**Background**

Hotels, restaurants and exhibition halls want to try a robot that greets guests and brings drinks to the table. We build such machines to order, one customer at a time. We need a full-size working prototype of a wheeled humanoid service robot, with a head, a torso and two fixed arms that hold a tray. Its body will change from one customer to the next. Our workshop machines, prints, casts, forms, bonds and paints. Local suppliers cover sheet metal, sections, moulding, castings, springs, wiring and circuit boards.

**Goals**

- Carry a 5 kg loaded tray between the forearms, held 800 to 1,050 mm above the floor. The tray itself is made later for each customer.
- Travel at 0.9 m/s, and climb ramps of 5 degrees with the full load. It waits on level floor.
- Follow magnetic tape already laid on the customer's floor, and notice people ahead and behind.
- Turn the head 45 degrees each way at 45 degrees a second. See, hear and speak.
- Work for 6 hours on a 24 V battery. The battery must come out without dismantling the body.
- Give standing staff a touch screen and an emergency stop to IEC 60947-5-5 that cuts all driven motion.

**Constraints**

- Ten robots a year, with changes of body shape between orders.
- At most 600 mm wide and 600 mm deep, to pass between tables, and 1,200 to 1,600 mm tall.
- At most 50 kg without the tray, so that two people can lift it into a van.
- Dry indoor rooms with hard floors, 10 to 35 °C.
- The outside must take each customer's own paint.

The designer's answer:

**What the ramp and the tray ask**

I size the drive at the mass limit: 50 kg plus 5 kg on the tray. On 5 degrees, gaining 0.5 m/s each second, with 2% rolling drag, the push is 47 + 27 + 11 = 85 N. On two 150 mm wheels that is 85 × 0.075 / 2 = 3.2 N m each.

The tray hangs 203 mm ahead of the shoulders. Each arm carries 25 N, so its shoulder holds 25 × 0.203 = 5 N m, and about 6 N m with the arm's own weight.

**Keeping the driven wheels on the floor**

A round base turns on the spot between tables. Two driven wheels and one castor would need no springs, but with the castor in front nothing would stop the robot falling backward. Four castors support it both ways, and then six wheels share the floor.

If all six were rigid, a 5-degree kink would lift the driven pair. With castor contacts up to 197 mm ahead and 174 mm behind, the gap is 197 × 174 / 371 × 0.087 = 8 mm. So each drive unit slides 10 mm up and down on two 10 mm hardened rods.

Two springs press each unit down. They have 1.9 mm wire, 8 coils and a rate of about 1.3 N/mm. Squeezed from 100 to 70 mm they give 40 N each. With about 3 kg of wheel unit, a tyre presses with some 110 N. The ramp then needs a friction of 85 / 220 = 0.39, which dry tile should give.

**The wheel unit**

A 100 W motor gives 0.32 N m. Through a 25:1 planetary gearbox that is 8 N m, or about 7 after losses, against 3.2 needed. The spare torque turns stubborn castors from rest. The 14 N m peak stays under the gearbox's 16. At 3,000 rpm the wheel makes 120 rpm, or 0.94 m/s.

The wheel's weight must not hang on the gearbox shaft. A stainless axle runs in two 6002 bearings, and the gearbox drives it through a loose keyed socket. The hub is dished, so the tyre's middle, 190 mm from the centreline, falls between the bearings' middles at 161.5 and 192.5 mm. A milled aluminium carrier joins gearbox, bearing housing and slides. Hub, housing and axle are turned.

**A frame inside, so that glue carries no tray**

A self-supporting shell would save parts, but its bonded seams would carry the shoulder moment all day. I use a metal frame instead. Three round decks are held apart by 16 mm pillars. Four 30 × 30 aluminium posts rise 739 mm to a shoulder deck, and a 20 × 30 bar crosses it.

Each arm hides a 4.76 mm aluminium plate, bolted to a flange on the bar with four M5 screws and a dowel. If the dowel alone held the arm, it would see 6 / 0.024 = 250 N. The tray boss screws to the same plate.

The floor deck is steel. Its weight is useful low down, and the castor bridges' M5 screws thread straight into it. The other decks are aluminium. All plates are laser-cut, so a new hole pattern needs no tool.

**A curved skin, ten times a year**

Moulded or formed panels need a mould for each shape, and the shapes change with the customer. Printing needs none, but leaves layer lines to fill all over before paint. I mill the skin from ABS slab and cement it with plain butt joints. ABS bonds, sands and takes paint. Most walls are 4 mm.

Dividing the drum finely keeps its blocks shallow. It has seven sectors, each needing about 32 mm of slab depth; six would need 41 mm. The band below is offset by half a sector, so no upright seam runs through both. Collar and ear rims are round, so they are turned.

**Seams that open**

The chest splits front and back at the shoulder line, so both halves close round the crossbar with the arms in place. Four screws from outside release the back. The front's screws are then reached from inside.

The hatch hangs on pins and is held by magnets, with a finger slot below it. The battery stands low on the middle deck under a strap with two screws. It lifts about 215 mm and comes out forward between the posts, which leave 200 mm for its 154 mm width. The hatch's lower catch plates stand only 150 mm apart, so the battery's case must pass beneath them, with 7 mm to spare. Two doors behind reach the controller and the drivers.

**Turning the head**

The head weighs about 1.8 kg. Taken as a disc of 130 mm radius, it needs only 0.06 N m to reach 45 degrees a second in 0.2 s. Friction and twisting leads add to that, and a 1.1 N m servo through a 2:1 belt gives about 2 N m.

A servo on the neck's axis would be simpler, but would block the leads. Beside it, it leaves an 18 mm bore through the shaft for three cables.

Hardened 6 mm pins stop the head at 50 degrees. A hand twisting with 20 N m loads them with 20 / 0.024 = 830 N. That bends the upper pin to about 255 MPa at its root, which hardened steel bears. Its 7 mm seat in the aluminium flange sees 830 / 42 + 6 × 830 × 10 / (6 × 7²) = 190 MPa, under the 240 that 6061-T6 bears.

**Power, senses and stop**

A 20 Ah pack holds 480 Wh, which allows 80 W on average over six hours. Power passes a 20 A fuse and a breaker. The stop button opens the drive relay's coil and the neck servo's supply together.

Motor and encoder leads bow freely between the moving units and the deck. Cable holes in the decks have grommets. Leads to removable shells have 150 mm of slack.

Two ultrasonic rangers look ahead and three behind. The tape sensor hangs under the floor deck. Camera and speakers sit in the head, and the screen and buttons on the back. The console tips the screen up by 12 degrees. The screen's top sinks 26 mm into it, because a foot standing out by as much would be in the way of a hand on the stop button.

**Order of build**

Castors, pillars and rods go on the floor deck, then the wheel units, springs, middle deck and upper deck with its posts. The bonded base and waist drop over the posts. Shoulder deck, neck and arms follow, then chest, collar and head. Battery and hatch come last.

**Check against the brief**

- Tray: met for 5 kg centred between the bosses, 937 mm up against 800 to 1,050. Even the dowel alone would press the arm's plate with only 250 / (4 × 4.76) = 13 MPa, and it yields at about 190. The chest leaves only about 70 mm behind the bosses, so a deeper tray puts its load further forward and is to be tested.
- Speed: met, 0.94 m/s against 0.9.
- Ramp: torque met, 7 N m against 3.2. Grip is to be tested, above all in a dip, where the springs relax. Braking downhill with a full tray may lift the rear castors, and is to be tested too. A tilt sensor would notice the ramp too late, so a magnetic marker beside the tape, a metre before each way down, tells the controller to slow to 0.2 m/s, and another half a metre past the foot frees it, when the rear castors have left the ramp too. The controller heeds only markers on the robot's right, so a climb doesn't leave it slowed. The tape is already laid, so the buyer must be asked to add these markers; the answer isn't in yet, and safety on the way down stays open. At 0.2 m/s even a dead stop can lift the robot's weight by only 0.2² / (2 × 9.81) = 2 mm. By the masses of the pieces, the centre of mass with a full tray lies about 490 mm up and 138 mm behind the front castors' contacts. To tip over them on 5 degrees it must rise 509 × (1 − cos 10.7°) = 9 mm, of which the wheel springs give about 3.
- Tape following and noticing people: fitted, to be tested. The sides are blind, and the rangers look from 73 mm up, so they miss table edges. Noticing those is missed. It takes rangers at table and forearm height, ahead and at both sides, where the forearms swing past the base. Their places have to be worked out, so that their beams clear the tray and the forearms.
- Head: range met, with stops at 50 degrees against 45; speed to be tested.
- Sight, hearing and speech: camera with microphone and two speakers fitted, to be tested.
- Six hours: to be tested. The steady electronics take about 20 W, which leaves some 60 W for driving, less what holds the new brakes open.
- Battery removal: met, through the hatch, but with only 7 mm to spare under the catch plates.
- Stop: it cuts both wheels and the neck. The button chosen isn't listed to IEC 60947-5-5, so that part isn't shown; one certified to it must be specified before release.
- Screen: fitted, but its centre is only 921 mm up, so its use by standing staff is to be tested. Eyes 1,550 mm up and 600 mm away would see an upright screen 46 degrees off square; tipped up, it is 34 degrees off.
- Size: met without the tray, 542 wide and 545.5 deep against 600, and 1,403 mm tall against 1,200 to 1,600. The tray may reach at most 54 mm past the base's front.
- Mass: 40 kg estimated against 50, without the pieces still missing from the model; to be weighed.
- Changing shapes: met, with no moulds. Ten a year: not shown; the hours to mill, bond and paint one robot have to be worked out.
- Dry rooms, 10 to 35 °C: to be tested at the warm end, since no fan cools the inside. Seams and visor are open, so a spilt drink can get in. It could short live terminals and start a fire, so safety from spills is missed. The terminals need splash covers, whose shape has to be worked out round the leads and the drivers' heat.
- Paint: ABS takes it; adhesion is to be tested.

The weakest point is sideways steadiness. The castors stand only 95 to 109 mm off the centreline and carry about 390 − 220 = 170 N. Some 17 N m, or 16 N at shoulder height, starts a lean that can reach about 6 degrees before the drive unit on the low side meets its upper buffer. A tilt trial must come before any guest does. Castors set wider apart would add little (24 N at 150 mm), so steadiness is missed until a stiff torsion bar makes the two drive units rise together. It would bring (220 × 0.19 + 17) / 1.085 = 54 N, at some cost in grip on uneven floor. Its stiffness and its way past the motors have to be worked out.

There is no parking brake, so it must not wait on a ramp. A stop pressed there could let it creep down, so holding on a ramp is missed. Both drives need spring-closed brakes, and room for them has to be worked out, since the two encoders stand only 12 mm apart. The tape sensor clears the floor by only 11 mm, of which the crest of a ramp takes up to 6. Lifting off the base shell means removing the head, chest, arms and crossbar first; the 368 mm bar, for one, will not pass the 330 mm waist.

The model below doesn't have the higher rangers, the splash covers, the torsion bar or the brakes yet, and each of them holds up its release.

design.py (build123d, millimetres) builds the pieces and their assembly, and ends with product, the parts list, where each made piece names the folder of its shop programs. Its other words: bodies: what moves as one, the first standing still; joins: how the copies of a body hold; joints: a tree, each at 0 in the pose drawn; stops: copies that meet at the end of a range; couples: gears, screws, belts and cables; rolls: how it runs on the floor; springs: their two ends; cables: drawn only; order: each copy with the way it comes from, and how far; show: about six seconds of the product at work; along: threaded on before the wire is fixed; carries: the load of its use; yearly: how many are made in a year; spec: the ratings, loads, sizes and flows of such a product; drives: what moves each axis; tools: tool points with their payload. Part 1 of 3:

FILE: design.py
import functools
import math

from build123d import *

# The robot faces -y, and its left is +x. The shell is cemented from milled blocks of ABS; they meet in plain butt joints

# ---- Skin. A row is a closed ring: half width, y of the front, y of the back, fullness (2 is an ellipse),
# y of the widest line, and z, or (z in front, z behind) where the ring is tilted.
WALL, GLUE, SEAM = 4, 0.15, 1.2
BODY_Y, HEAD_Y = 15, 25
BODY_ROWS = [
    (270, -270, 270, 2, 0, 245), (270, -270, 270, 2, 0, (276, 300)), (265, -269, 265, 2, 0, (292, 360)), (256, -267, 256, 2, 0, (306, 415)),
    (248, -263, 247, 2, 0, (318, 446)), (239, -255, 238, 2, 0, (327, 459)), (227, -241, 225, 2.02, 1, (335, 469)), (200, -192, 190, 2.2, 5, (368, 493)),
    (179, -143, 158, 2.6, 11, (410, 518)), (171, -113, 142, 3, 14, (459, 545)), (169, -104, 138, 3.2, BODY_Y, (520, 575)),
    (169, -104, 138, 3.2, BODY_Y, 615), (169, -104, 138, 3.2, BODY_Y, 770)]
CHEST_ROWS = [
    (177, -113, 146, 3.3, BODY_Y, 700), (177, -113, 146, 3.3, BODY_Y, 860), (177, -118, 146, 3.3, BODY_Y, 905), (177, -134, 146, 3.3, BODY_Y, 950),
    (177, -140, 146, 3.3, BODY_Y, 990), (177, -140, 146, 3.3, BODY_Y, 1030), (176, -132, 144, 3.5, BODY_Y, 1078), (171, -117, 137, 3.8, BODY_Y, 1113),
    (165, -102, 128, 3.8, BODY_Y, 1131), (149, -72, 108, 3.6, BODY_Y, 1153), (118, -41, 76, 3.2, BODY_Y, 1171), (72, -10, 44, 2.8, BODY_Y, 1179),
    (30, 3, 28, 2.4, BODY_Y, 1180)]
HEAD_ROWS = [
    (96, -58, 108, 3, HEAD_Y, 1204), (114, -92, 125, 3.1, HEAD_Y, 1222), (125, -116, 136, 3.2, HEAD_Y, 1236), (130, -125, 141, 3.2, HEAD_Y, 1253),
    (131, -125, 141, 3.2, HEAD_Y, 1274), (131, -118, 139, 3.2, HEAD_Y, 1325), (125, -109, 131, 3.2, HEAD_Y, 1361), (118, -103, 122, 3.2, HEAD_Y, 1376),
    (103, -87, 104, 2.9, 20, 1387), (62, -44, 64, 2.4, 15, 1399), (14, 2, 28, 2, 15, 1403)]

# ---- Base: a lowest band and a drum of seven sectors each, laid like bricks; above them the scooped shoulder and the waist
SECTOR = 360 / 7
SKIRT_Z, BAND_TOP, DRUM_TOP, WAIST_SEAM, WAIST_TOP = 25, 133, 283, 442, 735  # the skirt clears the floor by 25
BAND_R = (257, 264.5, 268.5)  # at its foot, middle and top
DRUM_R, DRUM_CROWN, DRUM_BORE = 270, 1, 265.5
DRUM_SECTORS, DOOR_SECTORS = (0, 1, 2, 5, 6), (3, 4)  # the drum's two rear sectors are doors
DOOR_SCREW_X, DOOR_SEAT, DOOR_INSERT, DOOR_COUNTERSINK = 55, 265, 259, 9  # the screws' heads and inserts lie so far out along a door's middle
RANGER_Z, RANGER_D = 73, 16
HAUNCH_X = 158
HATCH_X, HATCH_LEAN, APRON_LEAN = 105, 10, 45
HATCH_CORNER, HATCH_FOOT = (-138, 406), (-174, 383)  # (y, z)
SLOT_CORNER, SLOT_FOOT = (-146, 398), (-184, 374)  # the finger slot under the hatch
CHARGE_Z, CHARGE_D, CHARGE_SEATS = 302, 16, (266.2, 268.5)  # GX16 socket, and y of the flats for its nut and flange

# ---- Chest
HEM_Z, YOKE_Z, FLANK_X, PART_Y, PART_GAP = 720, 1122, 126, 0, 0.6
NOTCH_TOP, NOTCH_X = 753, (94, 76)
RECESS = [(75, -99), (90, -35), (90, 70), (75, 114)]  # the left half of the top plate's recess
NECK_Y, COLLAR_D = 20, 160
SHOULDER_HOLE = 44
CONSOLE, CONSOLE_Z, CONSOLE_Y = (204, 186), 897, (137, 147)
SCREEN, SCREEN_BEZEL, SCREEN_RISE, SCREEN_SCREWS = (166, 100), (190, 124, 8), 22, (89, 56)
SCREEN_TIP, SCREEN_GRIP = 12, 10  # degrees that the screen looks up, and the thickness under its screws
BUTTON_AT, BUTTON_HOLE = (50, -67), 22.3  # IEC 60947-5-1 panel holes
BUTTON_PANEL, BUTTON_RECESS = 5, 40  # IEC 60947-5-1 buttons clamp a panel of 1 to 6; a recess behind each takes its nut and spanner
BUTTON_SEAT = CONSOLE_Y[1] - BUTTON_PANEL
RIB, RIB_Z, RIB_X, RIB_SCREW_X = 15, (770, 1002), 105, (50, 80)  # ribs and their screws, front and back
RIB_GRIP, RIB_COUNTERBORE = 10, 8

# ---- Head
VISOR_Z, VISOR_Y, CHEEK_X = (1285, 1361), -43, 95
PAD_TOP, PAD_FLANK, PAD_RISE = 16, 30, 17
CAMERA_Z, CAMERA_D = 1382, 12
MOUTH_Z, MOUTH_X, MOUTH_R, MOUTH_DEPTH = 1264, 44, 9, 2.4
EAR_AT, EAR_D, EAR_X, EAR_BORES, EAR_STEP = (35, 1294), 126, (110, 142), (88, 76, 104), 8
HEAD_FLOOR, HEAD_LIP = 10, 2
HEAD_RIB_Z, HEAD_RIB_X, HEAD_SCREW_X = 1256, (35, 55), (25, 45)  # ribs and their screws, front and back
HEAD_FRAME_Y, HEAD_FRAME_W, HEAD_FRAME_H = (-58, 98), 116, 60

# ---- Arms: corners as (y, z, radius)
ARM_X, ARM_COVER, ARM_EDGE, ARM_COUNTERSINK = (189, 229), 4, 8, 6.8
ARM_OUTLINE = [(-268, 906, 10), (-12, 912, 30), (64, 1055, 60), (52, 1131, 45), (-46, 1131, 30), (-106, 989, 30), (-243, 995, 22)]
ARM_TAPER = (1040, 1140, 212)  # the outer face falls away from this z, and at that z reaches this x
ARM_PAD = (1056, 1140, 175)  # the inner face likewise swells toward the chest
ARM_RECESS, ARM_RECESS_W, ARM_RECESS_DEPTH = ((6, 1066), (-42, 958)), 34, 3
ARM_POCKETS = [  # (x of the floor, corners)
    (222, [(-72, 917, 8), (-16, 918, 24), (47, 1036, 8), (-72, 1036, 8)]),
    (205, [(-72, 1052, 8), (55, 1052, 8), (46, 1124, 38), (-41, 1124, 24)]),
    (222, [(-156, 915, 8), (-90, 916, 8), (-90, 982, 8), (-156, 984, 8)]),
    (222, [(-232, 913, 8), (-174, 914, 8), (-174, 985, 8), (-232, 987, 14)])]
ARM_SCREWS = [(-81, 980), (-81, 923), (-165, 937), (-241, 937), (0, 1044)]
ARM_WINDOWS = [(-124, 949, 42), (-44, 955, 44), (-28, 1012, 44)]  # in its plate
TRAY_AT, TRAY_PINS, BOSS_D, BOSS_PROUD = (-203, 937), [(-168, 979), (-182, 963)], 36, 17
CAP_D, CAP_T, BOSS_THREAD = 28, 3, 8
FLANGE_D, FLANGE_T, FLANGE_PCD, FLANGE_PILOT, FLANGE_SLOT, FLANGE_SEAT = 60, 13, 48, 34, 4, 11  # shoulder flange

# ---- Frame: decks on pillars, four posts and a crossbar
PLATE, SHEET, LIGHT, THIN = 4.76, 3.04, 2.28, 1.52
FLOOR_Z, TIER, POST_LENGTH, NECK_TIER = 28, 142, 739, 55
FLOOR_TOP = FLOOR_Z + PLATE
MIDDLE_Z = FLOOR_TOP + TIER
MIDDLE_TOP = MIDDLE_Z + PLATE
UPPER_Z = MIDDLE_TOP + TIER
UPPER_TOP = UPPER_Z + PLATE
SHOULDER_DECK_Z = UPPER_TOP + POST_LENGTH
SHOULDER_DECK_TOP = SHOULDER_DECK_Z + PLATE
NECK_DECK_Z = SHOULDER_DECK_TOP + NECK_TIER
NECK_DECK_TOP = NECK_DECK_Z + PLATE
DECK_R, UPPER_R, PILLAR_D, FLOOR_WINDOWS = 243, 212, 16, [(88, 96), (-65, 50)]
POST, POST_X, POST_Y, POST_CORE, POST_THREAD = 30, 115, (-50, 70), 6.8, 22
POST_SLOT = [(4.1, 0), (4.1, 2.2), (8.25, 2.2), (8.25, 5), (4, 9)]  # half width and depth of an 8 mm T-slot
POST_FACES = (POST_Y[0] - POST / 2, POST_Y[1] + POST / 2)
CROSSBAR, CROSSBAR_X, CROSSBAR_SCREWS, CROSSBAR_END_PITCH, CROSSBAR_THREAD = (20, 30), 184, (-80, -30, 30, 80), 16, 15
SHOULDER_Z = SHOULDER_DECK_TOP + CROSSBAR[1] / 2
LOWER_PILLARS, UPPER_PILLARS = (100, 85), (150, 105)
RING, RING_BORE, RING_SCREW_R, RING_SCREW_ANGLES = 10, 222, 234, (0, 90, 173, 187, 270)  # angles from the front
RANGER_SECTORS, PLAIN_SECTORS = (0.5, 6.5, 2.5, 3.5, 4.5), (1.5, 5.5)
HATCH_RIB_Z, HATCH_RIB_X, HATCH_MAGNET_X, HATCH_PIN_X = (575, 685), 103, 95, 84
STRIKE, CROSS_PLATE = (52, 24), (260, 30)

# ---- Wheels and suspension; places along the axle are those of the left side
WHEEL_D, TYRE_W, RIM_D, RIM_T, TRACK = 150, 38, 126, 4, 380
AXLE_Z, AXLE_D, SOCKET_D, KEY, KEY_L = WHEEL_D / 2, 15, 24, 5, 14  # DIN 6885 keys
WHEEL_BEARING, WHEEL_SPACER = (15, 32, 9), 22  # 6002
MOTOR_SQUARE, MOTOR_PCD, MOTOR_PILOT, MOTOR_SHAFT, MOTOR_L, MOTOR_FLANGE = 60, 70, 50, 8, 50, 8
GEARBOX_L, GEARBOX_SHAFT, RATIO, ENCODER_SCREW_R = 56, 14, 25, 25
CARRIER_X, CARRIER_T, CARRIER_BORE, CARRIER_RECESS, CARRIER_HALF, EAR_FOOT = 130, 30, 28, 4, 70, -20
HOUSING_D, HOUSING_FLANGE, HOUSING_SPIGOT, LIP = 42, (82, 6), 3, 3
HUB_SPACER, HUB_WEB, HUB_BOSS, HUB_HOLES = 4, 8, (34, 17), (24, 38, 6)  # holes: diameter, radius of their circle, count
AXLE_SOCKET, SOCKET_NECK, SOCKET_DEPTH, SOCKET_SLOT, AXLE_WASHER = 24, 2, 18, 17.5, 3
SOCKET_BORE = GEARBOX_SHAFT + 0.1
ROD_D, ROD_Y, TRAVEL = 10, 56, 10
BUSH_D, BUSH_L, BUSH_FLANGE, BUFFER_D, BUFFER_BORE = 14, 20, (19, 3), 19, 9.6
SPRING_WIRE, SPRING_D, SPRING_COILS, SPRING_FREE = 1.9, 24, 8, 100  # 40 N each at ride height
MOTOR_X, ROD_X = CARRIER_X - GEARBOX_L, CARRIER_X + CARRIER_T / 2
HOUSING_X, BEARINGS_L = CARRIER_X + CARRIER_T - HOUSING_SPIGOT, 2 * WHEEL_BEARING[2] + WHEEL_SPACER
HUB_X = HOUSING_X + BEARINGS_L + HUB_SPACER
CARRIER_TOP, CARRIER_FOOT = AXLE_Z + MOTOR_SQUARE / 2, AXLE_Z + EAR_FOOT
BUMP_Z, DROOP_Z = CARRIER_TOP + BUSH_FLANGE[1] + TRAVEL, CARRIER_FOOT - BUSH_FLANGE[1] - TRAVEL
CASTOR_PLACES = [(28, 203), (145, 190), (215, 190), (332, 203)]  # angle from the front, and radius; the front pair stands further out, under the tray
CASTOR_H, CASTOR_D, CASTOR_TRAIL, CASTOR_SWEEP = 68, 50, 18, 100
BRIDGE_SPAN, BRIDGE_W, BRIDGE_END, BRIDGE_SCREWS, BRIDGE_BEND = 104, 56, 84, (73, 18), 4

# ---- Neck; heights are taken from the top of its deck
NECK_BEARING, NECK_SPACER, NECK_BORE, NECK_RANGE = (25, 37, 7), 37, 18, 45  # 6805
NECK_HOUSING_D, NECK_HOUSING_FLANGE, NECK_HOUSING_PCD = 58, (80, 8), 68
SHAFT_BELOW, SHAFT_TOP, SHAFT_FLANGE, SHAFT_SPIGOT, SHAFT_PCD = 27, 73, (74, 7), (30, 5), 62
STOP_R, STOP_ANGLE, STOP_D, STOP_TIGHT, STOP_DEPTH = 24, 64.4, 6, 5.98, 11  # hardened pins that meet at 50 degrees, and bear 20 N m from a hand
NECK_PILLAR_D, NECK_PILLARS = 12, [(x, y) for x in (48, -48) for y in (-26, 60)]
COLLAR_POST_D, COLLAR_POST_L, COLLAR_POSTS, COLLAR_H = 10, 67, (52, 20), 51
BELT_PITCH, BELT_W, NECK_TEETH, SERVO_TEETH, BELT_CENTRES = 3, 9, 48, 24, 65  # HTD 3M, 240 long
PULLEY_L, SET_SCREW_Z, FLAT_DEPTH, FLAT_W = 21, 17, 0.8, 8
SERVO, SERVO_X, SERVO_SCREWS, SERVO_SPACER = (59, 29, 50), 14.5, (37, 8), 20
NECK_BEARINGS_L, SERVO_Y = 2 * NECK_BEARING[2] + NECK_SPACER, NECK_Y + BELT_CENTRES
SHAFT_Z, HEAD_FLOOR_Z = NECK_DECK_TOP - SHAFT_BELOW, NECK_DECK_TOP + SHAFT_TOP
CHIN_Z = HEAD_FLOOR_Z + HEAD_FLOOR
HEAD_FRAME_Z = CHIN_Z + HEAD_LIP

# ---- Electrics: a unit is (length, width, height, pitch of its two screws)
BATTERY, BATTERY_Y, BATTERY_PLAY, BATTERY_VENT = (154, 181, 167), -25, 1, (120, 140)
TRAY_W, TRAY_H, TRAY_SCREWS, STRAP_W, STRAP_Y, STRAP_SCREW_X = 184, 25, (85, 60), 40, 15, 90
PAD_FREE, PAD = 8, 5.5  # the foam over the battery, free and squeezed
BATTERY_TOP = MIDDLE_TOP + THIN + BATTERY[2]
DRIVER, DRIVER_X = (118, 34, 76, 130), 112
BUS, BUS_AT = (64, 28, 20, 76), (0, -138)
RELAY, RELAY_AT = (40, 36, 40, 52), (0, -188)
CONVERTER, CONVERTER_AT = (56, 46, 24, 68), (92, -150)
FUSE, FUSE_AT = (46, 20, 20, 58), (76, -152)
BREAKER, BREAKER_AT = (56, 36, 30, 68), (-5, -152)
COMPUTER, COMPUTER_Z = (116, 104, 38, 128), 932
SPEAKER, SPEAKER_AT = (66, 28, 17, 76), (78, 25)
TRACK_SENSOR, TRACK_SENSOR_Y, TRACK_SCREWS = (120, 36, 17), -118, [(14, -126), (-14, -126)]
FOOT_T, BOARD_T, BOARD_CORNER, GROMMET_HOLE, GROMMET_BORE = 3, 1.6, 3, 22, 16
MIDDLE_GROMMETS = [(162, 0), (-162, 0), (95, 165), (-95, 165)]
UPPER_GROMMETS = [(-75, -150), (145, 10), (-145, 10), (0, 108)]
SHOULDER_GROMMET = (0, 25)
CONTROLLER, CONTROLLER_Y, CONTROLLER_SCREWS, CONTROLLER_STANDOFF = (140, 80), 140, (65, 35), 12
CONTROLLER_PLUGS = {
    "relay": (-51, -32), "right driver": (-34, -32), "stop": (-17, -32), "servo": (0, -32), "computer": (17, -32), "left driver": (34, -32), "supply": (51, -32),
    "ranger 1": (50, 32), "ranger 3": (30, 32), "track": (10, 32), "ranger 4": (-10, 32), "ranger 5": (-30, 32), "ranger 2": (-50, 32)}
HEAD_BOARD, HEAD_BOARD_Y, HEAD_BOARD_SCREWS, HEAD_BOARD_STANDOFF = (96, 40), -28, (43, 11), 8
HEAD_PLUGS = {"supply": (-9, 13), "signal": (9, 13), "left speaker": (30, 13), "right speaker": (-30, 13)}

# ---- Standard parts and fits
CLEAR = {3: 3.4, 4: 4.5, 5: 5.5, 6: 6.6, 8: 9, 10: 11}  # ISO 273 clearance holes
PITCHES = {3: 0.5, 4: 0.7, 5: 0.8, 6: 1, 8: 1.25, 10: 1.5}
INSERT = {3: (4, 6), 4: (5, 8)}  # heat-set inserts: hole and length
CLINCH = {4: (5.4, 7.9, 2), 5: (6.4, 8.7, 2)}  # clinch nuts: hole, diameter, height
STANDOFF_HOLE, DOWEL, DOWEL_TIGHT, DOWEL_FREE = 4.2, 4, 3.98, 4.03
SEAT, SLIP, LEAD_IN = 0.01, 0.04, 0.5  # a bearing's seat over its nominal size, a pilot's play, chamfers
FAR = 2000
UP, DOWN, FRONT, BACK, LEFT, RIGHT = (0, 0, 1), (0, 0, -1), (0, -1, 0), (0, 1, 0), (1, 0, 0), (-1, 0, 0)
ON_FLOOR, HANGING = (Align.CENTER, Align.CENTER, Align.MIN), (Align.CENTER, Align.CENTER, Align.MAX)

# ======== Skin, and helpers


def blend(rows, step):
    """Rows at even steps, on curves that pass through the given ones and never overshoot them."""
    flat = [(*r[:5], *(r[5] if isinstance(r[5], tuple) else (r[5], r[5]))) for r in rows]
    runs = [(math.hypot(b[1] - a[1], b[5] - a[5]) * 2 + math.hypot(b[0] - a[0], b[6] - a[6])) / 3 for a, b in zip(flat, flat[1:])]
    rates = [[(v - u) / h for u, v in zip(a, b)] for a, b, h in zip(flat, flat[1:], runs)]
    mean = lambda p, q, h, k: math.copysign(min(abs(p * k + q * h) / (h + k), 3 * abs(p), 3 * abs(q)), p) if p * q > 0 else 0
    slopes = [rates[0], *([mean(p, q, h, k) for p, q in zip(a, b)] for a, b, h, k in zip(rates, rates[1:], runs, runs[1:])), rates[-1]]
    out, count = [], round(sum(runs) / step)
    for i in range(count + 1):
        s, k = i * sum(runs) / count, 0
        while k < len(runs) - 1 and s > runs[k]:
            s, k = s - runs[k], k + 1
        t, h = s / runs[k], runs[k]
        out.append([(1 + 2 * t) * (1 - t) ** 2 * a + t * (1 - t) ** 2 * h * p + t * t * (3 - 2 * t) * b + t * t * (t - 1) * h * q
                    for a, b, p, q in zip(flat[k], flat[k + 1], slopes[k], slopes[k + 1])])
    return out


def ring(row, count):
    """Points round one row, from the middle of the back."""
    half, front, back, fullness, widest, z_front, z_back = row
    points = []
    for k in range(count):
        s, c = math.sin(2 * math.pi * k / count), math.cos(2 * math.pi * k / count)
        r = (abs(s) ** fullness + abs(c) ** fullness) ** (-1 / fullness)
        y = widest + c * r * (back - widest if c > 0 else widest - front)
        points.append(Vector(half * s * r, y, z_back + (z_front - z_back) * ((back - y) / (back - front)) ** 2))
    return points


def lofted(rows, depth, step, count, swell=None):
    """The solid inside the rows, or the room that lies depth under its surface."""
    grid = [[swell(p) if swell else p for p in ring(row, count)] for row in blend(rows, step)]
    last = len(grid) - 1
    inward = lambda i, k: (grid[i][(k + 1) % count] - grid[i][k - 1]).cross(grid[min(i + 1, last)][k] - grid[max(i - 1, 0)][k]).normalized()
    grid = [[p + inward(i, k) * depth for k, p in enumerate(points)] for i, points in enumerate(grid)]
    for i in (0, last):
        level = sum(p.Z for p in grid[i]) / count
        grid[i] = [Vector(p.X, p.Y, level) for p in grid[i]]
    return Solid.make_loft([Wire([Edge.make_spline(points, periodic=True, parameters=list(range(count + 1)))]) for points in grid])


def camera_pad(p):
    """The forehead rises to a pad round the camera."""
    ease = lambda t: (1 - math.cos(math.pi * min(max(t, 0), 1))) / 2
    across = ease((PAD_TOP + PAD_FLANK - abs(p.X)) / PAD_FLANK)
    along = ease((p.Z - VISOR_Z[1] + 20) / 36) * ease((HEAD_ROWS[-1][5] + 3 - p.Z) / 26)
    return p + Vector(0, 0, PAD_RISE * across * along * ease(-p.Y / 45))


@functools.cache
def body_skin(depth=0.0):
    return lofted(BODY_ROWS, depth, 9, 48)


@functools.cache
def chest_skin(depth=0.0):
    return lofted(CHEST_ROWS, depth, 12, 48)


@functools.cache
def head_skin(depth=0.0):
    return lofted(HEAD_ROWS, depth, 6, 48) if depth else lofted(HEAD_ROWS, 0, 6, 96, camera_pad)


def room(x=(-FAR, FAR), y=(-FAR, FAR), z=(-FAR, FAR), gap=0.0):
    """The box between those planes, less half the gap on every side."""
    return Solid.make_box(*(b - a - gap for a, b in (x, y, z)), Plane([a + gap / 2 for a, b in (x, y, z)]))


def block(skin, **planes):
    """The part of a shell's wall that lies between glue lines."""
    with BuildPart() as wall:
        add(skin())
        add(room(gap=GLUE, **planes), mode=Mode.INTERSECT)
        add(skin(WALL), mode=Mode.SUBTRACT)
    return wall.part


def level_of(skin, depth, z):
    """The outline at that height and that depth under the skin, as a face on z = 0."""
    rim = (skin(depth) & Face.make_rect(FAR, FAR, Plane.XY.offset(z))).faces()[0].outer_wire()
    points = [rim.position_at(k / 96) - Vector(0, 0, z) for k in range(96)]
    return Face(Wire([Edge.make_spline(points, periodic=True)]))


def rounded(corners):
    """A face with corners (u, v, radius)."""
    with BuildSketch() as outline:
        Polygon(*[c[:2] for c in corners], align=None)
        for u, v, radius in corners:
            if radius:
                fillet(outline.vertices().sort_by_distance((u, v, 0))[0], radius)
    return outline.sketch


def both_sides(corners):
    """The corners of a left half, and those of the right half on the way back."""
    return [*corners, *[(-c[0], *c[1:]) for c in corners[::-1]]]


def leaning(angle):
    """The plane that looks forward and up by that angle; its x is the robot's."""
    return Plane(origin=(0, 0, 0), x_dir=(1, 0, 0), z_dir=(0, -math.cos(math.radians(angle)), math.sin(math.radians(angle))))


def seen(plane, x, y, z):
    spot = plane.to_local_coords(Vector(x, y, z))
    return spot.X, spot.Y


def bearing_of(angle, radius):
    """(x, y) at that angle from the front, toward the left."""
    return radius * math.sin(math.radians(angle)), -radius * math.cos(math.radians(angle))


def pair(x, y):
    return [(x, y), (-x, y)]


def four(x, y, middle=0):
    return [*pair(x, middle + y), *pair(-x, middle - y)]


def circle_of(diameter, centre=(0, 0)):
    """Four places on that circle, at 45 degrees."""
    return [(centre[0] + x, centre[1] + y) for x, y in four(diameter / 8 ** 0.5, diameter / 8 ** 0.5)]


def feet(unit, centre):
    return [(centre[0] + x, centre[1]) for x in (unit[3] / 2, -unit[3] / 2)]


def level(spots, z):
    return [(x, y, z) for x, y in spots]


def holes(spots, diameter):
    """Cuts round holes in the open sketch."""
    with Locations(*spots):
        Circle(diameter / 2, mode=Mode.SUBTRACT)


def section(corners):
    """Half the section of a turned piece, from corners (diameter, z), or (diameter, z, chamfer); a negative chamfer is a radius."""
    with BuildSketch() as half:
        Polygon(*[(c[0] / 2, c[1]) for c in corners], align=None)
        for diameter, z, size in (c for c in corners if len(c) == 3):
            corner = half.vertices().sort_by_distance((diameter / 2, z, 0))[0]
            chamfer(corner, size) if size > 0 else fillet(corner, -size)
    return Plane.XZ * half.sketch


def channel(inside, height, t, r):
    """The section of a sheet bent to a U."""
    return rounded(both_sides([(inside / 2, t, r), (inside / 2, height, 0), (inside / 2 + t, height, 0), (inside / 2 + t, 0, r + t)]))


def hat(inside, height, end, t, r):
    """The section of a sheet bent to a bridge with two feet."""
    return rounded(both_sides([(inside / 2, height, r), (inside / 2, 0, r + t), (end, 0, 0), (end, t, 0), (inside / 2 + t, t, r), (inside / 2 + t, height + t, r + t)]))


def bore(at, along, diameter, depth):
    """A round hole from that point, along that direction."""
    return Solid.make_cylinder(diameter / 2, depth, Plane(at, z_dir=along))


def drilled(at, along, diameter, depth):
    """A blind hole of that full depth, with the drill's point."""
    tip = Plane(Vector(at) + Vector(along) * depth, z_dir=along)
    return bore(at, along, diameter, depth).fuse(Solid.make_cone(diameter / 2, 0, 0.3 * diameter, tip))


def tapped_hole(at, along, size, length):
    """The thread, and the tap drill's hole three pitches deeper."""
    return bore(at, along, size, length).fuse(drilled(at, along, round(size - PITCHES[size], 1), length + 3 * PITCHES[size]))


def insert_hole(at, along, size):
    diameter, length = INSERT[size]
    return drilled(at, along, diameter, length + 3)


# ======== Base and waist


def sector_plane(gap=GLUE):
    """The plane of a sector's first seam; the sector lies about the front."""
    return Plane.XZ.rotated((0, 0, -90 - SECTOR / 2 + math.degrees(gap / 2 / DRUM_R)))


def sector_arc(gap=GLUE):
    return SECTOR - math.degrees(gap / DRUM_R)


@functools.cache
def make_band_block():
    heights = (SKIRT_Z, RANGER_Z, BAND_TOP - GLUE / 2)
    outer = list(zip(BAND_R, heights))
    inner = [(r - WALL - 0.5, z) for r, z in outer]
    with BuildPart() as band:
        with BuildSketch(sector_plane()):
            with BuildLine():
                ThreePointArc(*outer)
                Line(outer[2], inner[2])
                ThreePointArc(*inner[::-1])
                Line(inner[0], outer[0])
            make_face()
        revolve(axis=Axis.Z, revolution_arc=sector_arc())
    return band.part


def make_ranger_block():
    with BuildPart() as band:
        add(make_band_block())
        add(bore((0, 0, RANGER_Z), (0, -1, 0), RANGER_D, FAR), mode=Mode.SUBTRACT)
    return band.part


def drum_sector(inside, gap, margin):
    low, high = BAND_TOP + margin, DRUM_TOP - margin
    with BuildPart() as drum:
        with BuildSketch(sector_plane(gap)):
            with BuildLine():
                ThreePointArc((DRUM_R, low), (DRUM_R + DRUM_CROWN, (low + high) / 2), (DRUM_R, high))
                Polyline((DRUM_R, high), (inside, high), (inside, low), (DRUM_R, low))
            make_face()
        revolve(axis=Axis.Z, revolution_arc=sector_arc(gap))
    return drum.part


def make_drum_block():
    return drum_sector(DRUM_BORE, GLUE, GLUE / 2)


RING_R, DOOR_SCREW_Z = DRUM_BORE - GLUE, MIDDLE_TOP + RING / 2


def at_doors(distance, z=DOOR_SCREW_Z):
    """Places on the doors' screws, looking outward."""
    return [Rot(0, 0, SECTOR * k) * Plane((x, y, z), x_dir=LEFT, z_dir=FRONT).location for k in DOOR_SECTORS for x, y in pair(DOOR_SCREW_X, -distance)]


def make_wiring_door():
    """Two screws hold it on the ring rib; behind it lie the controller, the drivers and the motors' plugs."""
    run_out = 1.8  # of a countersink, on the side where the door stands higher
    with BuildPart() as door:
        add(drum_sector(RING_R, SEAM, SEAM))
        with Locations(*[Plane((x, y, DOOR_SCREW_Z), z_dir=FRONT) for x, y in pair(DOOR_SCREW_X, -DOOR_SEAT - run_out)]):
            CounterSinkHole(CLEAR[4] / 2, DOOR_COUNTERSINK / 2 + run_out, 3 * WALL, 90)
    return door.part


def make_apron():
    """The scooped front of the base, with the foot of the hatch's opening."""
    view, half = leaning(APRON_LEAN), HATCH_X + SEAM
    corner, foot = seen(view, half, *SLOT_CORNER), seen(view, 0, *SLOT_FOOT)
    with BuildPart() as apron:
        add(block(body_skin, x=(-HAUNCH_X, HAUNCH_X), y=(-FAR, 0), z=(DRUM_TOP, WAIST_SEAM)))
        with BuildSketch(view) as opening:
            with BuildLine():
                ThreePointArc((-half, corner[1]), foot, corner)
                Polyline(corner, (half, FAR), (-half, FAR), (-half, corner[1]))
            make_face()
            fillet(opening.vertices().group_by(Axis.Y)[0], 12)
        extrude(amount=FAR, mode=Mode.SUBTRACT)
    return apron.part


@functools.cache
def make_left_front_haunch():
    return block(body_skin, x=(HAUNCH_X, FAR), y=(-FAR, 0), z=(DRUM_TOP, WAIST_SEAM))


def make_right_front_haunch():
    return mirror(make_left_front_haunch(), Plane.YZ)


@functools.cache
def make_left_rear_haunch():
    return block(body_skin, x=(HAUNCH_X, FAR), y=(0, FAR), z=(DRUM_TOP, WAIST_SEAM))


def make_right_rear_haunch():
    return mirror(make_left_rear_haunch(), Plane.YZ)


def make_tail_block():
    with BuildPart() as tail:
        add(block(body_skin, x=(-HAUNCH_X, HAUNCH_X), y=(0, FAR), z=(DRUM_TOP, WAIST_SEAM)))
        add(bore((0, 0, CHARGE_Z), (0, 1, 0), CHARGE_D, FAR), mode=Mode.SUBTRACT)
        add(bore((0, CHARGE_SEATS[0], CHARGE_Z), (0, -1, 0), 26, 10), mode=Mode.SUBTRACT)
        add(bore((0, CHARGE_SEATS[1], CHARGE_Z), (0, 1, 0), 22, 10), mode=Mode.SUBTRACT)
    return tail.part


@functools.cache
def make_left_front_waist():
    return block(body_skin, x=(HATCH_X + SEAM - GLUE / 2, FAR), y=(-FAR, BODY_Y), z=(WAIST_SEAM, WAIST_TOP))


def make_right_front_waist():
    return mirror(make_left_front_waist(), Plane.YZ)


@functools.cache
def make_left_rear_waist():
    return block(body_skin, x=(HATCH_X, FAR), y=(BODY_Y, FAR), z=(WAIST_SEAM, WAIST_TOP))


def make_right_rear_waist():
    return mirror(make_left_rear_waist(), Plane.YZ)


def make_back_waist():
    return block(body_skin, x=(-HATCH_X, HATCH_X), y=(0, FAR), z=(WAIST_SEAM, WAIST_TOP))


def make_hatch():
    """Its tongue fills the notch in the chest's hem."""
    view, face_y = leaning(HATCH_LEAN), BODY_ROWS[-1][1]
    corner, foot = seen(view, HATCH_X, *HATCH_CORNER), seen(view, 0, *HATCH_FOOT)
    shoulder, top = seen(view, 0, face_y + 6, HEM_Z - 2)[1], seen(view, 0, face_y, NOTCH_TOP - 2)[1]
    upper = both_sides([(HATCH_X, corner[1], 0), (HATCH_X, shoulder, 3), (NOTCH_X[0] - 2, shoulder, 4.5), (NOTCH_X[1] - 2, top, 14)])
    with BuildSketch() as outline:
        add(rounded(upper))
        with BuildLine():
            ThreePointArc((-HATCH_X, corner[1]), foot, corner)
            Line(corner, (-HATCH_X, corner[1]))
        make_face()
        fillet([v for v in outline.vertices() if abs(v.Y - corner[1]) < 0.01], 10)
    with BuildPart() as hatch:
        add(block(body_skin, x=(-HAUNCH_X, HAUNCH_X), y=(-FAR, 0), z=(HATCH_FOOT[1] - 20, NOTCH_TOP + 10)))
        extrude(view * outline.sketch, FAR, dir=view.z_dir, mode=Mode.INTERSECT)
    return hatch.part


# ======== Chest

FRONT_HALF, BACK_HALF = (-FAR, PART_Y - PART_GAP / 2), (PART_Y + PART_GAP / 2, FAR)
BACK_SCREWS = [(x * RIB_SCREW_X[1], z + RIB / 2) for z in RIB_Z for x in (1, -1)]


def make_chest_front():
    with BuildPart() as chest:
        add(block(chest_skin, x=(-FLANK_X, FLANK_X), y=FRONT_HALF, z=(HEM_Z, YOKE_Z)))
        notch = both_sides([(NOTCH_X[0] + 14, HEM_Z - 20, 0), (NOTCH_X[0] + 14, HEM_Z, 0), (NOTCH_X[0], HEM_Z, 8), (NOTCH_X[1], NOTCH_TOP, 15)])
        extrude(Plane.XZ * rounded(notch), FAR, dir=(0, -1, 0), mode=Mode.SUBTRACT)
    return chest.part


def make_chest_back():
    with BuildPart() as chest:
        add(block(chest_skin, x=(-FLANK_X, FLANK_X), y=BACK_HALF, z=(HEM_Z, YOKE_Z)))
        with BuildSketch(Plane.XZ):
            with Locations((0, CONSOLE_Z)):
                RectangleRounded(*CONSOLE, 12)
            with Locations(*BACK_SCREWS):
                Circle(4.5)
        extrude(amount=-FAR, mode=Mode.SUBTRACT)
    return chest.part


def flank(half):
    with BuildPart() as side:
        add(block(chest_skin, x=(FLANK_X, FAR), y=half, z=(HEM_Z, FAR)))
        add(bore((0, PART_Y, SHOULDER_Z), (1, 0, 0), SHOULDER_HOLE, FAR), mode=Mode.SUBTRACT)
    return side.part


@functools.cache
def make_left_front_flank():
    return flank(FRONT_HALF)


def make_right_front_flank():
    return mirror(make_left_front_flank(), Plane.YZ)


@functools.cache
def make_left_rear_flank():
    return flank(BACK_HALF)


def make_right_rear_flank():
    return mirror(make_left_rear_flank(), Plane.YZ)


def yoke(half):
    with BuildPart() as top:
        add(block(chest_skin, x=(-FLANK_X, FLANK_X), y=half, z=(YOKE_Z, FAR)))
        recess = both_sides([(x, y, radius) for (x, y), radius in zip(RECESS, (4.5, 60, 60, 12))])
        extrude(rounded(recess), FAR, dir=(0, 0, 1), mode=Mode.SUBTRACT)
    return top.part


def make_front_yoke():
    return yoke(FRONT_HALF)


def make_rear_yoke():
    return yoke(BACK_HALF)


def make_top_plate():
    set_back = (3, 0, 0, -SEAM)  # the gap is widest in front
    outline = both_sides([(x - SEAM, y + back, radius) for (x, y), back, radius in zip(RECESS, set_back, (4, 59, 59, 11))])
    with BuildPart() as plate:
        add(block(chest_skin, x=(-FLANK_X, FLANK_X), z=(YOKE_Z, FAR)))
        extrude(rounded(outline), FAR, dir=(0, 0, 1), mode=Mode.INTERSECT)
        add(bore((0, NECK_Y, 0), (0, 0, 1), COLLAR_D + GLUE, FAR), mode=Mode.SUBTRACT)
    return plate.part


# ======== Head

CHIN_LEAN = -25
MOUTH_Y, MOUTH_SWEEP = HEAD_ROWS[3][1], 600  # the mouth follows the face on this radius


def make_chin():
    path = MOUTH_SWEEP + MOUTH_R - MOUTH_DEPTH
    axis, half = Axis((0, MOUTH_Y + MOUTH_SWEEP, MOUTH_Z), (0, 0, 1)), math.degrees(MOUTH_X / MOUTH_SWEEP)
    middle = Vector(0, axis.position.Y - path, MOUTH_Z)
    ends = [Vertex(middle).rotate(axis, turn).center() for turn in (-half, half)]
    with BuildPart() as groove:
        with BuildSketch(Plane(middle, x_dir=(0, -1, 0), z_dir=(1, 0, 0))):
            Circle(MOUTH_R)
        revolve(axis=axis, revolution_arc=2 * half)
    with BuildPart() as chin:
        add(block(head_skin, x=(-CHEEK_X, CHEEK_X), y=(-FAR, HEAD_Y), z=(CHIN_Z, VISOR_Z[0])))
        add(groove.part.rotate(axis, -half), mode=Mode.SUBTRACT)
        for end in ends:  # a dimple with a sound hole at each end
            add(Solid.make_sphere(MOUTH_R + 0.5, Plane(end)), mode=Mode.SUBTRACT)
            add(bore(end + Vector(0, 0, -3), -leaning(CHIN_LEAN).z_dir, 3, 20), mode=Mode.SUBTRACT)
    return chin.part


def make_crown():
    with BuildPart() as crown:
        add(block(head_skin, x=(-CHEEK_X, CHEEK_X), z=(VISOR_Z[1], FAR)))
        add(bore((0, -120, CAMERA_Z), (0, 1, 0), CAMERA_D, 75), mode=Mode.SUBTRACT)
    return crown.part


@functools.cache
def make_left_cheek():
    low, high = VISOR_Z[0] - GLUE / 2, VISOR_Z[1] + GLUE / 2
    with BuildPart() as cheek:
        add(block(head_skin, x=(CHEEK_X, FAR), z=(CHIN_Z, FAR)))
        visor = [(-FAR, low, 0), (VISOR_Y - 6, low, 4.5), (VISOR_Y + 3, high, 4.5), (-FAR, high, 0)]
        extrude(Plane.YZ * rounded(visor), FAR, dir=(1, 0, 0), mode=Mode.SUBTRACT)
        add(bore((0, *EAR_AT), (1, 0, 0), EAR_D + GLUE, FAR), mode=Mode.SUBTRACT)
    return cheek.part


def make_right_cheek():
    return mirror(make_left_cheek(), Plane.YZ)


def make_head_cover():
    half = CHEEK_X - PART_GAP
    with BuildPart() as cover:
        add(block(head_skin, x=(-half, half), y=(HEAD_Y, FAR), z=(CHIN_Z + PART_GAP, VISOR_Z[1] - PART_GAP)))
        for side in (1, -1):
            add(bore((side * HEAD_SCREW_X[1], 0, HEAD_RIB_Z + RIB / 2), (0, 1, 0), 9, FAR), mode=Mode.SUBTRACT)
    return cover.part


# ======== Arms

ARM_JOINT_X = ARM_X[0] + ARM_COVER


@functools.cache
def arm_outline(inset=0.0):
    with BuildSketch() as outline:
        add(rounded(ARM_OUTLINE))
        if inset:
            offset(amount=-inset)
    return outline.sketch


@functools.cache
def make_left_arm():
    start, end, reach = ARM_TAPER
    outer = ARM_X[1]
    with BuildPart() as arm:
        extrude(Plane.YZ.offset(ARM_JOINT_X) * arm_outline(), outer, dir=(1, 0, 0))
        with BuildSketch(Plane.XZ):
            with BuildLine():
                Polyline((reach, end), (0, end), (0, 0), (outer, 0), (outer, start))
                TangentArc((outer, start), (reach, end), tangent=(0, 1))
            make_face()
        extrude(amount=FAR, both=True, mode=Mode.INTERSECT)
        across = lambda e: e.geom_type == GeomType.LINE and abs(e.center().Z - start) < 0.01
        fillet([e for e in arm.edges() if e.bounding_box().min.X > ARM_JOINT_X + 1 and not across(e)], ARM_EDGE)
        with BuildSketch(Plane.YZ.offset(outer - ARM_RECESS_DEPTH)):
            SlotArc(Edge.make_line(*ARM_RECESS), ARM_RECESS_W)
        extrude(amount=ARM_EDGE, mode=Mode.SUBTRACT)
        extrude(Plane.YZ.offset(ARM_JOINT_X) * arm_outline(WALL), PLATE, dir=(1, 0, 0), mode=Mode.SUBTRACT)
        for floor, corners in ARM_POCKETS:
            extrude(Plane.YZ.offset(floor) * rounded(corners), floor - ARM_JOINT_X, dir=(-1, 0, 0), mode=Mode.SUBTRACT)
        for at in ARM_SCREWS:
            add(insert_hole((ARM_JOINT_X + PLATE, *at), (1, 0, 0), 3), mode=Mode.SUBTRACT)
    return arm.part


def make_right_arm():
    return mirror(make_left_arm(), Plane.YZ)


@functools.cache
def make_left_arm_cover():
    start, end, reach = ARM_PAD
    with BuildPart() as cover:
        extrude(Plane.YZ.offset(ARM_JOINT_X) * arm_outline(), ARM_JOINT_X, dir=(-1, 0, 0))
        with BuildSketch(Plane.XZ):
            Polygon((FAR, 0), (FAR, end), (reach, end), (ARM_X[0], start), (ARM_X[0], 0), align=None)
        extrude(amount=FAR, both=True, mode=Mode.INTERSECT)
        with BuildSketch(Plane.YZ):
            with Locations((PART_Y, SHOULDER_Z)):
                Circle(FLANGE_D / 2 + 0.5)
            with Locations(TRAY_AT):
                Circle(BOSS_D / 2 + 0.2)
            with Locations(*TRAY_PINS):
                Circle(CLEAR[4] / 2)
        extrude(amount=FAR, mode=Mode.SUBTRACT)
        with Locations(*[Plane((ARM_X[0], *at), z_dir=(-1, 0, 0)) for at in ARM_SCREWS]):
            CounterSinkHole(CLEAR[3] / 2, ARM_COUNTERSINK / 2, ARM_COVER, 90)
    return cover.part


def make_right_arm_cover():
    return mirror(make_left_arm_cover(), Plane.YZ)


def make_arm_plate():
    with BuildPart() as plate:
        with BuildSketch():
            add(arm_outline(WALL + 0.4))
            holes([(PART_Y, SHOULDER_Z)], FLANGE_PILOT + 0.2)
            holes(circle_of(FLANGE_PCD, (PART_Y, SHOULDER_Z)), CLEAR[5])
            holes([(PART_Y + FLANGE_PCD / 2, SHOULDER_Z)], DOWEL_FREE)
            holes(ARM_SCREWS, CLEAR[3])
            holes(TRAY_PINS, 4)
            holes([TRAY_AT], CLEAR[BOSS_THREAD])
            for y, z, diameter in ARM_WINDOWS:
                holes([(y, z)], diameter)
        extrude(amount=PLATE)
    return plate.part


def make_shoulder_flange():
    """The slot keys it to the crossbar, and a dowel keys the arm to it."""
    top, pilot = FLANGE_T + PLATE - 0.26, FLANGE_PILOT - SLIP
    with BuildPart() as flange:
        revolve(section([(0, 0), (FLANGE_D, 0, LEAD_IN), (FLANGE_D, FLANGE_T, LEAD_IN), (pilot, FLANGE_T), (pilot, top, LEAD_IN), (0, top)]), Axis.Z)
        Box(CROSSBAR[0] + 0.1, FAR, 2 * FLANGE_SLOT, mode=Mode.SUBTRACT)
        with Locations(*[(0, side * CROSSBAR_END_PITCH / 2, top) for side in (1, -1)]):
            CounterBoreHole(CLEAR[6] / 2, 5.5, top - FLANGE_SEAT)
        with Locations(*circle_of(FLANGE_PCD)):
            Hole(5 / 2)
        with Locations((FLANGE_PCD / 2, 0)):
            Hole(DOWEL_TIGHT / 2)
    return flange.part


BOSS_L = BOSS_PROUD + ARM_COVER


def make_tray_boss():
    """Tapped through, and screwed to the arm's plate from inside the arm."""
    floor = BOSS_L - CAP_T
    with BuildPart() as boss:
        revolve(section([(BOSS_THREAD, 0), (BOSS_D, 0, LEAD_IN), (BOSS_D, BOSS_L, 1), (CAP_D, BOSS_L, 0.3), (CAP_D, floor), (BOSS_THREAD, floor)]), Axis.Z)
    return boss.part


def make_boss_cap():
    with BuildPart() as cap:
        revolve(section([(0, 0), (CAP_D - GLUE, 0, LEAD_IN), (CAP_D - GLUE, CAP_T, 0.3), (0, CAP_T)]), Axis.Z)
    return cap.part


# ======== Ears, collar, and the ribs by which the shells are screwed to the frame


def make_ear_rim():
    length, (recess, opening, back) = EAR_X[1] - EAR_X[0], EAR_BORES
    with BuildPart() as ear:
        revolve(section([(back, 0), (EAR_D, 0, 1), (EAR_D, length, -7), (recess, length, -2), (recess, length - EAR_STEP), (opening, length - EAR_STEP, 1),
                         (opening, length - 2 * EAR_STEP), (back, length - 2 * EAR_STEP)]), Axis.Z)
    return ear.part


def make_collar():
    """A cup, open below; z = 0 lies on its posts."""
    foot, opening = WALL - COLLAR_H, SHAFT_FLANGE[0] + 4
    with BuildPart() as collar:
        revolve(section([(COLLAR_D - 2 * WALL, foot), (COLLAR_D, foot, 1), (COLLAR_D, WALL, -2), (opening, WALL, 1), (opening, 0), (COLLAR_D - 2 * WALL, 0, -2)]), Axis.Z)
        with Locations(*level(four(*COLLAR_POSTS), WALL)):
            CounterSinkHole(CLEAR[4] / 2, 4.5, WALL, 90)
    return collar.part


RING_SCREWS = [bearing_of(angle, RING_SCREW_R) for angle in RING_SCREW_ANGLES]


def make_ring_rib():
    with BuildPart() as rib:
        with BuildSketch():
            Circle(RING_R)
            Circle(RING_BORE, mode=Mode.SUBTRACT)
            holes(RING_SCREWS, INSERT[4][0])
        extrude(amount=RING)
        for place in at_doors(DOOR_INSERT + 2, RING / 2):
            add(insert_hole(place.position, -place.z_axis.direction, 4), mode=Mode.SUBTRACT)
    return rib.part


def rib_outline(skin, z, half, y):
    """From the plane y out to the inside of the wall, on the side of the body where y lies."""
    with BuildSketch() as outline:
        add(level_of(skin, WALL + GLUE, z))
        with Locations((0, y + math.copysign(100, y))):
            RectangleRounded(2 * half, 200, 3, mode=Mode.INTERSECT)
    return outline.sketch


FRONT_SEAT, BACK_SEAT, STRIKE_Y = POST_FACES[0] - SHEET, POST_FACES[1] + SHEET, POST_FACES[0] - LIGHT


def front_rib(skin, z, half, y, screw_x):
    with BuildPart() as rib:
        extrude(rib_outline(skin, z, half, y), RIB, dir=UP)
        for side in (1, -1):
            add(insert_hole((side * screw_x, y, RIB / 2), FRONT, 4), mode=Mode.SUBTRACT)
    return rib.part


def back_rib(skin, z, half, y, screw_x):
    with BuildPart() as rib:
        extrude(rib_outline(skin, z, half, y), RIB, dir=UP)
        for side in (1, -1):
            add(bore((side * screw_x, y, RIB / 2), BACK, CLEAR[4], RIB_GRIP), mode=Mode.SUBTRACT)
            add(bore((side * screw_x, y + RIB_GRIP, RIB / 2), BACK, RIB_COUNTERBORE, 60), mode=Mode.SUBTRACT)
    return rib.part


def make_lower_chest_rib():
    return front_rib(chest_skin, RIB_Z[0], RIB_X, FRONT_SEAT, RIB_SCREW_X[0])


def make_upper_chest_rib():
    return front_rib(chest_skin, RIB_Z[1], RIB_X, FRONT_SEAT, RIB_SCREW_X[0])


def make_back_rib():
    return back_rib(chest_skin, RIB_Z[0], RIB_X, BACK_SEAT, RIB_SCREW_X[1])


def make_chin_rib():
    return front_rib(head_skin, HEAD_RIB_Z, HEAD_RIB_X[0], HEAD_FRAME_Y[0], HEAD_SCREW_X[0])


def make_cover_rib():
    return back_rib(head_skin, HEAD_RIB_Z, HEAD_RIB_X[1], HEAD_FRAME_Y[1], HEAD_SCREW_X[1])


def make_hatch_rib():
    """Two pins carry the hatch's weight, and two magnets keep it shut."""
    with BuildPart() as rib:
        extrude(rib_outline(body_skin, HATCH_RIB_Z[1], HATCH_RIB_X, STRIKE_Y), RIB, dir=UP)
        for side in (1, -1):
            add(drilled((side * HATCH_MAGNET_X, STRIKE_Y, RIB / 2), FRONT, 10.1, 3), mode=Mode.SUBTRACT)
            add(drilled((side * HATCH_PIN_X, STRIKE_Y, RIB / 2), FRONT, DOWEL + 0.1, 10), mode=Mode.SUBTRACT)
    return rib.part


# The screen's seat on the console: its foot is flush with the face, and its top is sunk
SCREEN_SEAT = Pos(0, SCREEN_RISE, CONSOLE_Y[1] - CONSOLE_Y[0] - SCREEN_BEZEL[1] / 2 * math.sin(math.radians(SCREEN_TIP))) * Rot(-SCREEN_TIP, 0, 0)


def make_console():
    """A plate, with a wedge behind it for the tipped screen's pocket."""
    with BuildPart() as console:
        with BuildSketch():
            RectangleRounded(CONSOLE[0] - GLUE, CONSOLE[1] - GLUE, 12)
        extrude(amount=-50)
        add(SCREEN_SEAT * room(z=(-FAR, -SCREEN_GRIP)), mode=Mode.SUBTRACT)
        with BuildSketch():
            RectangleRounded(CONSOLE[0] - GLUE, CONSOLE[1] - GLUE, 12)
            holes(pair(*BUTTON_AT), BUTTON_HOLE)
        extrude(amount=CONSOLE_Y[1] - CONSOLE_Y[0])
        with BuildSketch():
            with Locations(*pair(*BUTTON_AT)):
                Circle(BUTTON_RECESS / 2)
        extrude(amount=BUTTON_SEAT - CONSOLE_Y[0], mode=Mode.SUBTRACT)
        with BuildSketch(Plane(SCREEN_SEAT)):
            RectangleRounded(SCREEN_BEZEL[0] + 1.2, SCREEN_BEZEL[1] + 1.2, 6)
        extrude(amount=50, mode=Mode.SUBTRACT)
        with BuildSketch(Plane(SCREEN_SEAT)):
            RectangleRounded(SCREEN[0] + 1, SCREEN[1] + 1, 6)
            with Locations(*four(*SCREEN_SCREWS)):
                Circle(CLEAR[3] / 2)
        extrude(amount=-50, mode=Mode.SUBTRACT)
    return console.part


HEAD_SCREWS = circle_of(SHAFT_PCD, (0, NECK_Y))
SPEAKER_SCREWS = [(x, y + end * SPEAKER[3] / 2) for x, y in pair(*SPEAKER_AT) for end in (1, -1)]


def make_head_floor():
    """The head's shell stands on its ledge, round a lip."""
    with BuildPart() as floor:
        extrude(level_of(head_skin, 1.2, CHIN_Z), HEAD_FLOOR, dir=UP)
        chamfer(floor.edges().group_by(Axis.Z)[0], HEAD_FLOOR / 2)
        extrude(Pos(0, 0, HEAD_FLOOR) * level_of(head_skin, WALL + 0.25, CHIN_Z), HEAD_LIP, dir=UP)
        for spots, diameter in (([(0, NECK_Y)], SHAFT_SPIGOT[0] + 0.1), ([(0, NECK_Y - STOP_R)], STOP_D + 0.1), (HEAD_SCREWS, CLEAR[4]), (SPEAKER_SCREWS, 2.3)):
            with Locations(*spots):
                Hole(diameter / 2)
    return floor.part


def make_head_frame():
    front, back = HEAD_FRAME_Y
    screw_z = HEAD_RIB_Z + RIB / 2 - HEAD_FRAME_Z
    with BuildPart() as frame:
        extrude(Plane.YZ * Pos((front + back) / 2, 0) * channel(back - front - 2 * LIGHT, HEAD_FRAME_H, LIGHT, LIGHT), HEAD_FRAME_W / 2, both=True)
        for spots, diameter in (([(0, NECK_Y)], SHAFT_SPIGOT[0] + 0.1), (HEAD_SCREWS, CLEAR[4]), (four(*HEAD_BOARD_SCREWS, HEAD_BOARD_Y), STANDOFF_HOLE)):
            with Locations(*spots):
                Hole(diameter / 2)
        for side in (1, -1):
            add(bore((side * HEAD_SCREW_X[0], 0, screw_z), FRONT, CLEAR[4], FAR), mode=Mode.SUBTRACT)
            add(bore((side * HEAD_SCREW_X[0], 0, screw_z), BACK, 12, FAR), mode=Mode.SUBTRACT)  # for the driver
            add(bore((side * HEAD_SCREW_X[1], 0, screw_z), BACK, CLINCH[4][0], FAR), mode=Mode.SUBTRACT)
    return frame.part


# ======== Frame

POSTS = [(x, y) for y in POST_Y for x in (POST_X, -POST_X)]
RODS = four(ROD_X, ROD_Y)
CASTORS = [bearing_of(*place) for place in CASTOR_PLACES]
BRIDGES = [Pos(*at, FLOOR_TOP) * Rot(0, 0, angle) for at, (angle, _) in zip(CASTORS, CASTOR_PLACES)]
CASTOR_SCREWS = [tuple((bridge * Pos(*at)).position)[:2] for bridge in BRIDGES for at in four(*BRIDGE_SCREWS)]
UNIT_SCREWS = [*four(DRIVER_X, DRIVER[3] / 2), *feet(BUS, BUS_AT), *feet(RELAY, RELAY_AT), *[at for centre in pair(*CONVERTER_AT) for at in feet(CONVERTER, centre)]]

SWITCH_SCREWS = [*feet(FUSE, FUSE_AT), *feet(BREAKER, BREAKER_AT)]
SERVO_SPOTS = [(SERVO_X + x, y) for x, y in four(*SERVO_SCREWS, SERVO_Y)]


def notches(angles, radius, width):
    """Cuts round-ended notches from that radius out through the rim."""
    for angle in angles:
        SlotArc(Edge.make_line(bearing_of(angle, radius), bearing_of(angle, 2 * DECK_R)), width, mode=Mode.SUBTRACT)


def rim_corners(sketch):
    return [v for v in sketch.vertices() if abs(math.hypot(v.X, v.Y) - DECK_R) < 0.01]


def make_floor_deck():
    with BuildPart() as deck:
        with BuildSketch() as outline:
            Circle(DECK_R)
            with Locations(*pair(HOUSING_X + 99, 0)):
                RectangleRounded(200, WHEEL_D + 4, 8, mode=Mode.SUBTRACT)  # a wheel comes out downward
            for angle, radius in CASTOR_PLACES:
                notches([angle], radius, CASTOR_SWEEP)
            notches(RING_SCREW_ANGLES, RING_SCREW_R, 20)  # for the driver
            fillet(rim_corners(outline), 3)
            for y, depth in FLOOR_WINDOWS:
                with Locations((0, y)):
                    RectangleRounded(110, depth, 20, mode=Mode.SUBTRACT)
            holes(four(*LOWER_PILLARS), CLEAR[6])
            holes(RODS, CLEAR[5])
            holes(CASTOR_SCREWS, 5)
            holes(TRACK_SCREWS, CLEAR[4])
            holes([(0, TRACK_SENSOR_Y + 8)], 14)
        extrude(amount=PLATE)
    return deck.part


def make_middle_deck():
    with BuildPart() as deck:
        with BuildSketch() as outline:
            Circle(DECK_R)
            notches([SECTOR * k for k in RANGER_SECTORS], DECK_R - 6, 30)
            fillet(rim_corners(outline), 3)
            with Locations((0, BATTERY_Y)):
                RectangleRounded(*BATTERY_VENT, 15, mode=Mode.SUBTRACT)
            holes([*four(*LOWER_PILLARS), *four(*UPPER_PILLARS)], CLEAR[6])
            holes(RODS, CLEAR[5])
            holes(RING_SCREWS, CLEAR[4])
            holes([*UNIT_SCREWS, *four(*TRAY_SCREWS, BATTERY_Y)], 4)
            holes(four(*CONTROLLER_SCREWS, CONTROLLER_Y), STANDOFF_HOLE)
            holes(MIDDLE_GROMMETS, GROMMET_HOLE)
        extrude(amount=PLATE)
    return deck.part


def make_upper_deck():
    with BuildPart() as deck:
        with BuildSketch():
            Circle(UPPER_R)
            with Locations((0, BATTERY_Y)):
                RectangleRounded(BATTERY[0] + 2 * BATTERY_PLAY, BATTERY[1] + 2 * BATTERY_PLAY, 6, mode=Mode.SUBTRACT)
            with Locations((0, 160)):
                SlotOverall(200, 54, mode=Mode.SUBTRACT)  # reaches the controller's plugs
            holes(four(*UPPER_PILLARS), CLEAR[6])
            holes(POSTS, CLEAR[8])
            holes(pair(STRAP_SCREW_X, STRAP_Y), CLINCH[5][0])
            holes(SWITCH_SCREWS, 4)
            holes(UPPER_GROMMETS, GROMMET_HOLE)
        extrude(amount=PLATE)
    return deck.part


def make_shoulder_deck():
    front, back = POST_FACES[0] - 5, SERVO_Y + 20
    with BuildPart() as deck:
        with BuildSketch():
            with Locations((0, (front + back) / 2)):
                RectangleRounded(2 * POST_X + POST + 10, back - front, 16)
            with Locations((SERVO_X, SERVO_Y + 10)):
                RectangleRounded(SERVO[0] + 1, SERVO[1] + 28, 2, mode=Mode.SUBTRACT)
            with Locations(*SERVO_SPOTS):
                SlotOverall(CLEAR[3] + 6, CLEAR[3], rotation=90, mode=Mode.SUBTRACT)  # slacken and tension the belt
            holes(POSTS, CLEAR[8])
            holes([(x, PART_Y) for x in CROSSBAR_SCREWS], CLEAR[6])
            holes(NECK_PILLARS, CLEAR[5])
            holes([SHOULDER_GROMMET], GROMMET_HOLE)
        extrude(amount=PLATE)
    return deck.part


def pillar(diameter, length, thread):
    """A bar tapped at both ends."""
    with BuildPart() as bar:
        Cylinder(diameter / 2, length, align=ON_FLOOR)
        chamfer(bar.edges().filter_by(GeomType.CIRCLE), LEAD_IN)
        add(tapped_hole((0, 0, 0), UP, thread, 2.5 * thread), mode=Mode.SUBTRACT)
        add(tapped_hole((0, 0, length), DOWN, thread, 2.5 * thread), mode=Mode.SUBTRACT)
    return bar.part


def make_pillar():
    return pillar(PILLAR_D, TIER, 6)


def post_section():
    corners = [(POST / 2, POST / 2), *[(w, POST / 2 - depth) for w, depth in both_sides(POST_SLOT)]]
    with BuildSketch() as outline:
        Polygon(*[tuple(Vector(*c).rotate(Axis.Z, turn))[:2] for turn in (0, 90, 180, 270) for c in corners], align=None)
        fillet([v for v in outline.vertices() if math.hypot(v.X, v.Y) > 0.7 * POST], 2)
        holes([(0, 0)], POST_CORE)
        holes(four(11.5, 11.5), 4.2)
    return outline.sketch


def make_post():
    with BuildPart() as post:
        extrude(post_section(), POST_LENGTH, dir=UP)
        add(bore((0, 0, 0), UP, 8, POST_THREAD), mode=Mode.SUBTRACT)
        add(bore((0, 0, POST_LENGTH), DOWN, 8, POST_THREAD), mode=Mode.SUBTRACT)
    return post.part


def make_crossbar():
    with BuildPart() as bar:
        Box(2 * CROSSBAR_X, *CROSSBAR)
        for x in CROSSBAR_SCREWS:
            add(tapped_hole((x, 0, -CROSSBAR[1] / 2), UP, 6, CROSSBAR_THREAD), mode=Mode.SUBTRACT)
        for x, z in four(CROSSBAR_X, CROSSBAR_END_PITCH / 2):
            add(tapped_hole((x, 0, z), (-x / CROSSBAR_X, 0, 0), 6, CROSSBAR_THREAD), mode=Mode.SUBTRACT)
    return bar.part


RIB_MIDDLES = [z + RIB / 2 for z in RIB_Z]
PANEL_Z, PANEL_HALF = sum(RIB_MIDDLES) / 2, (RIB_Z[1] - RIB_Z[0]) / 2


def make_back_panel():
    """It braces the rear posts, and carries the computer and the chest's back."""
    with BuildPart() as panel:
        with BuildSketch():
            RectangleRounded(CROSS_PLATE[0], 2 * PANEL_HALF + CROSS_PLATE[1], 5)
            with Locations((0, CONSOLE_Z + BUTTON_AT[1] - PANEL_Z + 5)):
                RectangleRounded(170, 70, 12, mode=Mode.SUBTRACT)
            holes(four(POST_X, PANEL_HALF), CLEAR[5])
            holes(four(RIB_SCREW_X[1], PANEL_HALF), CLINCH[4][0])
            holes(four(RIB_SCREW_X[0], PANEL_HALF), 16)  # for the driver
            holes(feet(COMPUTER, (0, COMPUTER_Z - PANEL_Z)), CLINCH[4][0])
        extrude(amount=SHEET)
    return panel.part


def make_cross_plate():
    with BuildPart() as plate:
        with BuildSketch():
            RectangleRounded(*CROSS_PLATE, 5)
            holes(pair(POST_X, 0), CLEAR[5])
            holes(pair(RIB_SCREW_X[0], 0), CLEAR[4])
        extrude(amount=SHEET)
    return plate.part
